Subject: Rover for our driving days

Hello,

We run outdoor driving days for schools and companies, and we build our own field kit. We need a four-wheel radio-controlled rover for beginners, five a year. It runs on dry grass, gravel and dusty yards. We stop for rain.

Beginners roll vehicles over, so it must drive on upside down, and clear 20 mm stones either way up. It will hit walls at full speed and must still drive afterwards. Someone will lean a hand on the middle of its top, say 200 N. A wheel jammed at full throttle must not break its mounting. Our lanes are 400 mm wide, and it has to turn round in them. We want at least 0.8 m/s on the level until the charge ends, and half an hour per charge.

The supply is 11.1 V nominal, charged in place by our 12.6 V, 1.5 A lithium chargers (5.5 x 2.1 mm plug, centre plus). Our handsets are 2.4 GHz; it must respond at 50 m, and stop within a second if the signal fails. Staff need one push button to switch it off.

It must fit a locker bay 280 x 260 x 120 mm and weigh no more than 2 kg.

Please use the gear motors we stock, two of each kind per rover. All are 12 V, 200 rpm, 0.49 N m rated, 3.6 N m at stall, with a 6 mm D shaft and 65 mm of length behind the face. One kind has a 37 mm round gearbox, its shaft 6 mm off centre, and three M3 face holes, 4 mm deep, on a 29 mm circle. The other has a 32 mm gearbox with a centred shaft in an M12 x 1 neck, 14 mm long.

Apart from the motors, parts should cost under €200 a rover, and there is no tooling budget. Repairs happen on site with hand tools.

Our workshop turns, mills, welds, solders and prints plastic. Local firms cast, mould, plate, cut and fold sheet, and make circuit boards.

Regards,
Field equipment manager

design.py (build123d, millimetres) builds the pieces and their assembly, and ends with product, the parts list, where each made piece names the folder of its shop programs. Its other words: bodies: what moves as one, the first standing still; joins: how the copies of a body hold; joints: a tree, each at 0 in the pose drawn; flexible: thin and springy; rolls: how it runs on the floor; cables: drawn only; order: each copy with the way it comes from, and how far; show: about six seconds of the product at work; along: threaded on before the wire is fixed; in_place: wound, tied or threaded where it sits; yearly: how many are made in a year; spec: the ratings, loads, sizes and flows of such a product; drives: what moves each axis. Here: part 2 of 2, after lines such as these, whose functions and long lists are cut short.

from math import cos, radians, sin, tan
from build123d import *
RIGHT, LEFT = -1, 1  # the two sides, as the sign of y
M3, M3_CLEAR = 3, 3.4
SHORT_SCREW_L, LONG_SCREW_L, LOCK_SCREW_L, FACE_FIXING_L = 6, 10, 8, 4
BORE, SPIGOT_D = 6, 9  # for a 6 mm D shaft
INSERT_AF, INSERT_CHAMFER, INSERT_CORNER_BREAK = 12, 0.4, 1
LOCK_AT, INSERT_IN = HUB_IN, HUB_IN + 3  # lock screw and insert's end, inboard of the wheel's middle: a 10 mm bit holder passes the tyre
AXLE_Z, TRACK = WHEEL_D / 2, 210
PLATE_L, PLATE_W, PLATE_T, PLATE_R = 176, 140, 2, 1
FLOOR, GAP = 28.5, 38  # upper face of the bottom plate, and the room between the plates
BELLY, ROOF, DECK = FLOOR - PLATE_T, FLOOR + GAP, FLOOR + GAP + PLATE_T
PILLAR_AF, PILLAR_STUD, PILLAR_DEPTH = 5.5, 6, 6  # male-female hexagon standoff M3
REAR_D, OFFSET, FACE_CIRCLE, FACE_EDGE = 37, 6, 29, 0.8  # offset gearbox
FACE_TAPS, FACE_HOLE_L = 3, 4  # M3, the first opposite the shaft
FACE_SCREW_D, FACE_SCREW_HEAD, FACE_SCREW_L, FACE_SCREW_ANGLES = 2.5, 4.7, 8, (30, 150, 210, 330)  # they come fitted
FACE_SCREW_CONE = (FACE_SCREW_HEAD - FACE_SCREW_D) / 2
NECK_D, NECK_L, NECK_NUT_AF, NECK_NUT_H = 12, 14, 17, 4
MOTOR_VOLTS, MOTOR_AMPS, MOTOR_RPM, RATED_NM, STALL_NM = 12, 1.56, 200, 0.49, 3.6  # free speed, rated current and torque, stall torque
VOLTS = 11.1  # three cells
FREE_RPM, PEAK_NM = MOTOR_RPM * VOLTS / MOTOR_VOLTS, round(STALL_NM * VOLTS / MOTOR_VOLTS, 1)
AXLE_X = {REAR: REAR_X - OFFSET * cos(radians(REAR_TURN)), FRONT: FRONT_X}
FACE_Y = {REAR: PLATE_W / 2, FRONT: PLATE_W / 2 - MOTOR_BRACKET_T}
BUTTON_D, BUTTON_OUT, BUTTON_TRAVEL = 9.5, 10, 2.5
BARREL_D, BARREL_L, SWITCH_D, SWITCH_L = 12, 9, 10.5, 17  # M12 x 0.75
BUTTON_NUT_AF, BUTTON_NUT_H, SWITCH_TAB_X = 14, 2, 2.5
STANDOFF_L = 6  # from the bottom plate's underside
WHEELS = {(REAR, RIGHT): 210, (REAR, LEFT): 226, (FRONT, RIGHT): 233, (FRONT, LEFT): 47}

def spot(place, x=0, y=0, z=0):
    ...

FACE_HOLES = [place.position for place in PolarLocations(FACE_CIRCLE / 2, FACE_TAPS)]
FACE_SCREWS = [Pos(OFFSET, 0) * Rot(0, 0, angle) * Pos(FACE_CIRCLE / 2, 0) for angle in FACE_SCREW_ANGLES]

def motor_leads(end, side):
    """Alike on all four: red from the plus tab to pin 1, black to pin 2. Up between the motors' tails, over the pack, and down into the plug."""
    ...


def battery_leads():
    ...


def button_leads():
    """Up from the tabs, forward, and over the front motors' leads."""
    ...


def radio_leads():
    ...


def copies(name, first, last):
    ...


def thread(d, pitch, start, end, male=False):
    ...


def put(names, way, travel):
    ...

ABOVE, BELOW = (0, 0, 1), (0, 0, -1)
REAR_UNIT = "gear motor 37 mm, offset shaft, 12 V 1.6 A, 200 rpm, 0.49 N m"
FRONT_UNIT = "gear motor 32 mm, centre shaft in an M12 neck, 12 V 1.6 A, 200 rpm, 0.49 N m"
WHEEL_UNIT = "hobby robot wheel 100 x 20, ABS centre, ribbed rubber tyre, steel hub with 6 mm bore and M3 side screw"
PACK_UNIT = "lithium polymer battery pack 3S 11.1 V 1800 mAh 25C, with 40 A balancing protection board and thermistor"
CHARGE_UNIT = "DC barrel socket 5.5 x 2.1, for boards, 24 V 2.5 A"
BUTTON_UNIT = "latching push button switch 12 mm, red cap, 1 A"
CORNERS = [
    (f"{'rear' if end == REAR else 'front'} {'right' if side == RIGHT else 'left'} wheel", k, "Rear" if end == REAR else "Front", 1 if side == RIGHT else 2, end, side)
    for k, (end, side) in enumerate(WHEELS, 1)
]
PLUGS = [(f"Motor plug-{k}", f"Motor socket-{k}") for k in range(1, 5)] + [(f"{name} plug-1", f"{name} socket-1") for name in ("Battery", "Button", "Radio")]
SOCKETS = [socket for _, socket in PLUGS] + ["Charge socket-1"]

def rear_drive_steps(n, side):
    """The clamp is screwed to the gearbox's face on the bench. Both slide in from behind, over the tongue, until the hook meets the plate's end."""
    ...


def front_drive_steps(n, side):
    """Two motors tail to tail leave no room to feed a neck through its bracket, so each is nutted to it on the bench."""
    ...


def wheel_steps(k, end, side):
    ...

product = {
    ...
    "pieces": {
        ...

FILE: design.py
        "Hub insert": {
            "bought": WHEEL_UNIT, "material": "steel", "finish": "zinc steel", "grams": 15,
            "threads": [thread(M3, 0.5, (INSERT_AF / 2, 0, -LOCK_AT), (BORE / 2, 0, -LOCK_AT))],
        },
        "Rear gearbox": {
            "bought": REAR_UNIT, "material": "zinc", "finish": "#62625c paint", "grams": 108,
            "threads": [
                *[thread(FACE_SCREW_D, 0.45, spot(place, z=-FACE_SCREW_CONE), spot(place, z=-FACE_SCREW_L - 1)) for place in FACE_SCREWS],
                *[thread(M3, 0.5, (OFFSET + hole.X, hole.Y, 0), (OFFSET + hole.X, hole.Y, -FACE_HOLE_L)) for hole in FACE_HOLES],
            ],
        },
        "Gearbox screw": {
            "bought": REAR_UNIT, "material": "steel", "finish": "zinc steel", "grams": 0.3,
            "threads": [thread(FACE_SCREW_D, 0.45, (0, 0, -FACE_SCREW_CONE), (0, 0, -FACE_SCREW_L), True)],
        },
        "Rear motor": {"bought": REAR_UNIT, "material": "steel", "finish": "zinc steel", "grams": 82},
        "Rear shaft": {"bought": REAR_UNIT, "material": "steel", "finish": "blackened steel", "grams": 9},
        "Front gearbox": {"bought": FRONT_UNIT, "material": "zinc", "finish": "black paint", "grams": 85, "threads": [thread(NECK_D, 1, (0, 0, 0), (0, 0, NECK_L), True)]},
        "Front motor": {"bought": FRONT_UNIT, "material": "steel", "finish": "zinc steel", "grams": 82},
        "Front shaft": {"bought": FRONT_UNIT, "material": "steel", "finish": "steel", "grams": 9},
        "Neck nut": {"bought": "thin panel nut M12x1, hexagon 17, 4 thick, brass", "material": "brass", "finish": "nickel", "grams": 5, "threads": [thread(NECK_D, 1, (0, 0, 0), (0, 0, NECK_NUT_H))]},
        "Capacitor": {"bought": "ceramic disc capacitor 100 nF 50 V", "material": "ceramic", "finish": "#c8782a plastic", "grams": 0.2},
        "Button body": {"bought": BUTTON_UNIT, "material": "PA6", "finish": "black plastic", "grams": 3, "threads": [thread(BARREL_D, 0.75, (0, 0, 0), (0, 0, -BARREL_L), True)]},
        "Button cap": {"bought": BUTTON_UNIT, "material": "ABS", "finish": "#f0203c plastic", "grams": 0.6},
        "Button nut": {"bought": "thin panel nut M12x0.75, hexagon 14, 2 thick, brass", "material": "brass", "finish": "nickel", "grams": 1, "threads": [thread(BARREL_D, 0.75, (0, 0, 0), (0, 0, BUTTON_NUT_H))]},
        "Battery": {"bought": PACK_UNIT, "material": "foil pouch", "finish": "#b4b6ba plastic", "grams": 154},
        "Battery wrap": {"bought": PACK_UNIT, "material": "PVC", "finish": "#5a1c1c plastic", "grams": 1},
        "Battery strap": {"bought": "hook-and-loop battery strap 16 x 200", "material": "fabric", "finish": "black fabric", "grams": 2, "flexible": True},
        "Receiver": {"bought": "2.4 GHz RC receiver, serial output, 5 V 30 mA, with failsafe and antenna", "material": "ABS", "finish": "black plastic", "grams": 7},
        "Receiver tape": {"bought": "double-sided foam tape 1 mm", "material": "foam", "finish": "grey foam", "grams": 0.2},
        "Motor socket": {"bought": "connector JST B2P-VH, 10 A", "material": "PA6", "finish": "white plastic", "grams": 0.6},
        "Motor plug": {"bought": "connector JST VHR-2N with crimp contacts, 10 A", "material": "PA6", "finish": "white plastic", "grams": 0.7},
        "Battery socket": {"bought": "connector XT60PB-M, 60 A", "material": "PA6", "finish": "yellow plastic", "grams": 3.5},
        "Battery plug": {"bought": "connector XT60-F with elbow cap, 60 A", "material": "PA6", "finish": "yellow plastic", "grams": 4},
        "Charge socket": {"bought": CHARGE_UNIT, "material": "PBT", "finish": "black plastic", "grams": 1.2},
        "Charge contacts": {"bought": CHARGE_UNIT, "material": "brass", "finish": "nickel", "grams": 0.4},
        "Button socket": {"bought": "connector JST B2B-XH-A, 3 A", "material": "PA6", "finish": "white plastic", "grams": 0.2},
        "Button plug": {"bought": "connector JST XHP-2 with crimp contacts, 3 A", "material": "PA6", "finish": "white plastic", "grams": 0.2},
        "Radio socket": {"bought": "connector JST B3B-XH-A, 3 A", "material": "PA6", "finish": "white plastic", "grams": 0.3},
        "Radio plug": {"bought": "connector JST XHP-3 with crimp contacts, 3 A", "material": "PA6", "finish": "white plastic", "grams": 0.3},
        "Servo plug": {"bought": "three-pin keyed servo connector with crimp contacts, 3 A", "material": "PA6", "finish": "black plastic", "grams": 0.4},
        "Standoff": {"bought": f"STANDOFF M3x{STANDOFF_L}"},
        "Pillar": {
            "bought": f"male-female hexagon standoff M3 x {GAP} + {PILLAR_STUD}, {PILLAR_AF} across flats, nickel-plated brass", "material": "brass", "finish": "nickel", "grams": 8,
            "threads": [thread(M3, 0.5, (0, 0, 0), (0, 0, PILLAR_DEPTH)), thread(M3, 0.5, (0, 0, GAP), (0, 0, GAP + PILLAR_STUD), True)],
        },
        "Mount screw": {"bought": f"ISO7045 M3x{SHORT_SCREW_L}"},
        "Cover screw": {"bought": f"ISO7045 M3x{SHORT_SCREW_L}"},
        "Board screw": {"bought": f"ISO7045 M3x{SHORT_SCREW_L}"},
        "Foot screw": {"bought": f"ISO7045 M3x{LONG_SCREW_L}"},
        "Face screw": {"bought": f"ISO7045 M3x{FACE_FIXING_L}"},
        "Lock screw": {"bought": f"ISO4762 M3x{LOCK_SCREW_L}"},
        "Cover nut": {"bought": "ISO4032 M3"},
        "Pillar nut": {"bought": "ISO4032 M3"},
        "Lock nut": {"bought": "ISO10511 M3"},
    },
    "bodies": {
        "body": ["Bottom plate-1"],
        **{name: [f"{axle} shaft-{n}", f"Hub insert-{k}", f"Lock screw-{k}", f"Wheel centre-{k}", f"Tyre-{k}"] for name, k, axle, n, *_ in CORNERS},
        "button": ["Button cap-1"],
    },
    "joins": [
        *[[f"Standoff-{k}", "Bottom plate-1", "press"] for k in range(1, 5)],
        *[[f"Capacitor-{k}", f"{axle} motor-{n}", "solder"] for _, k, axle, n, *_ in CORNERS],
        *[[socket, "Driver board-1", "solder"] for socket in SOCKETS],
        # The motor plugs latch. The others hold by their sprung contacts and pull out by hand
        *[[plug, socket, "snap" if plug.startswith("Motor") else "press"] for plug, socket in PLUGS],
        ["Servo plug-1", "Receiver-1", "press"],
        # Tape, liner, pads and wrap are self-adhesive.
        ["Battery wrap-1", "Battery-1", "glue"],
        ["Receiver tape-1", "Bottom plate-1", "glue"],
        ["Receiver-1", "Receiver tape-1", "glue"],
        ["Liner-1", "Bottom plate-1", "glue"],
        *[[pad, "Bottom plate-1", "glue"] for pad in copies("Hook pad", 1, 2)],
        *[[pad, "Battery-1", "glue"] for pad in copies("Loop pad", 1, 2)],
        # The strap closes on itself by hooks and loops, not by a knot
        ["Battery strap-1", "Battery-1", "tie"],
        ["Battery strap-1", "Bottom plate-1", "tie"],
    ],
    "joints": [
        *[{"name": name, "type": "hinge", "on": "body", "moves": name, "at": [AXLE_X[end], side * FACE_Y[end], AXLE_Z], "axis": [0, 1, 0]} for name, *_, end, side in CORNERS],
        {"name": "button", "type": "slide", "on": "body", "moves": "button", "at": [0, -PLATE_W / 2, AXLE_Z], "axis": [0, 1, 0], "range": [0, BUTTON_TRAVEL]},
    ],
    "drives": [
        {"joint": name, "by": [f"{axle} gearbox-{n}", f"{axle} shaft-{n}"], "rated": RATED_NM, "peak": PEAK_NM, "speed": round(6 * FREE_RPM), "brake": False}
        for name, _, axle, n, *_ in CORNERS
    ],
    "rolls": {"along": [1, 0, 0], "wheels": [[name, f"Tyre-{k}"] for name, k, *_ in CORNERS]},
    # Battery rail: 11.1 V from the pack (45 A, protected at 40 A), 6.3 A rated, 37 A with all four motors stalled; two 14 AWG leads, 60 A plug J1, 20 A blade fuse F1, which lets starting peaks pass.
    # Motor rail: the same, behind the 50 A MOSFET Q1. The latching button (two 26 AWG leads to J2) works its gate, and so cuts all drives.
    # 5 V rail: 50 mA from the regulator U6 on the motor rail, for the controller U5 and the receiver.
    # Bridges: one a side, of 35 A MOSFETs; 3.1 A rated, 18.6 A at the peak. Right Q2, Q3, Q6, Q7, driven by U1 and U3; left Q4, Q5, Q8, Q9, by U2 and U4.
    #   The MOSFETs, their body diodes and a Schottky diode on each output carry the freewheeling current; D1 clamps the rail.
    # Motors: each has a 2 A 16 V resettable fuse, which trips if it jams, a 10 A plug and two 20 AWG leads. Rear right F3, J3; rear left F4, J4; front right F5, J5; front left F6, J6.
    #   Plus on the plus tab turns either kind of gear motor clockwise, seen from the wheel; the two plugs of a side are wired pin to like pin.
    # The controller is to ramp each reversal, and to stop the motors after 0.5 s without signal or under 9.6 V; its firmware is left out
    # Receiver: signal, 5 V and ground by three 26 AWG leads to J7. There are no brakes, encoders or fans.
    # Charging: the pack stays in. A 12.6 V 1.5 A lithium charger plugs into J8 at the left edge, and feeds the battery rail through the 2 A 16 V resettable fuse F2.
    "cables": [*battery_leads(), *[lead for corner in WHEELS for lead in motor_leads(*corner)], *button_leads(), *radio_leads()],
    "order": [
        {"put": ["Bottom plate-1"]},
        put(copies("Standoff", 1, 4), BELOW, 12),
        put("Button bracket-1", ABOVE, 20),
        put(copies("Foot screw", 1, 4), BELOW, 15),
        put(copies("Lock nut", 1, 4), ABOVE, 45),
        put("Liner-1", ABOVE, 45),
        *rear_drive_steps(1, RIGHT),
        *rear_drive_steps(2, LEFT),
        *front_drive_steps(1, RIGHT),
        *front_drive_steps(2, LEFT),
        put("Pillar-1", ABOVE, 45),
        put("Mount screw-9", BELOW, 15),
        put("Pillar-2", ABOVE, 45),
        put("Pillar nut-1", BELOW, 15),
        put(["Button body-1", "Button cap-1"], (0, RIGHT, 0), 30),
        put("Button nut-1", (0, LEFT, 0), 25),
        {"group": "board", "steps": [{"put": ["Driver board-1"]}, put([*SOCKETS, "Charge contacts-1"], ABOVE, 10)]},
        put("@board", ABOVE, 45),
        put(copies("Board screw", 1, 4), ABOVE, 40),
        put("Receiver tape-1", ABOVE, 45),
        put("Receiver-1", ABOVE, 45),
        put(copies("Hook pad", 1, 2), ABOVE, 45),
        {"group": "pack", "steps": [{"put": ["Battery-1", "Battery wrap-1"]}, put(copies("Loop pad", 1, 2), BELOW, 10)]},
        put("@pack", ABOVE, 45),
        {"put": ["Battery strap-1"], "in_place": "threaded"},
        put([*(plug for plug, _ in PLUGS), "Servo plug-1"], ABOVE, 35),
        put("Top plate-1", ABOVE, 15),
        put(["Cover nut-1", "Cover screw-1"], ABOVE, 12),
        *[step for _, k, _, _, end, side in CORNERS for step in wheel_steps(k, end, side)],
    ],
    "show": [
        {"move": {"button": BUTTON_TRAVEL}, "seconds": 0.6},
        {"move": {"roll": 320}, "seconds": 2},
        {"move": {"roll": -160}, "seconds": 2.2},
        {"move": {"roll": 0}, "seconds": 1},
        {"move": {"button": 0}, "seconds": 0.4},
    ],
    "spec": {
        "grams": 1800,
        "size": [244, 230, 100],
        "volts": VOLTS,
        "run_hours": 0.5,  # 1.8 Ah at 3.4 A, which is the most that the tyres' grip asks; rolling takes under half of that
        "loads": [
            *[{"joint": name, "newton_metres": PEAK_NM} for name, *_ in CORNERS],
            {"on": "Top plate-1", "newtons": 200, "way": [0, 0, -1], "at": [0, 0, DECK]},  # a hand that leans on it
        ],
    },
}
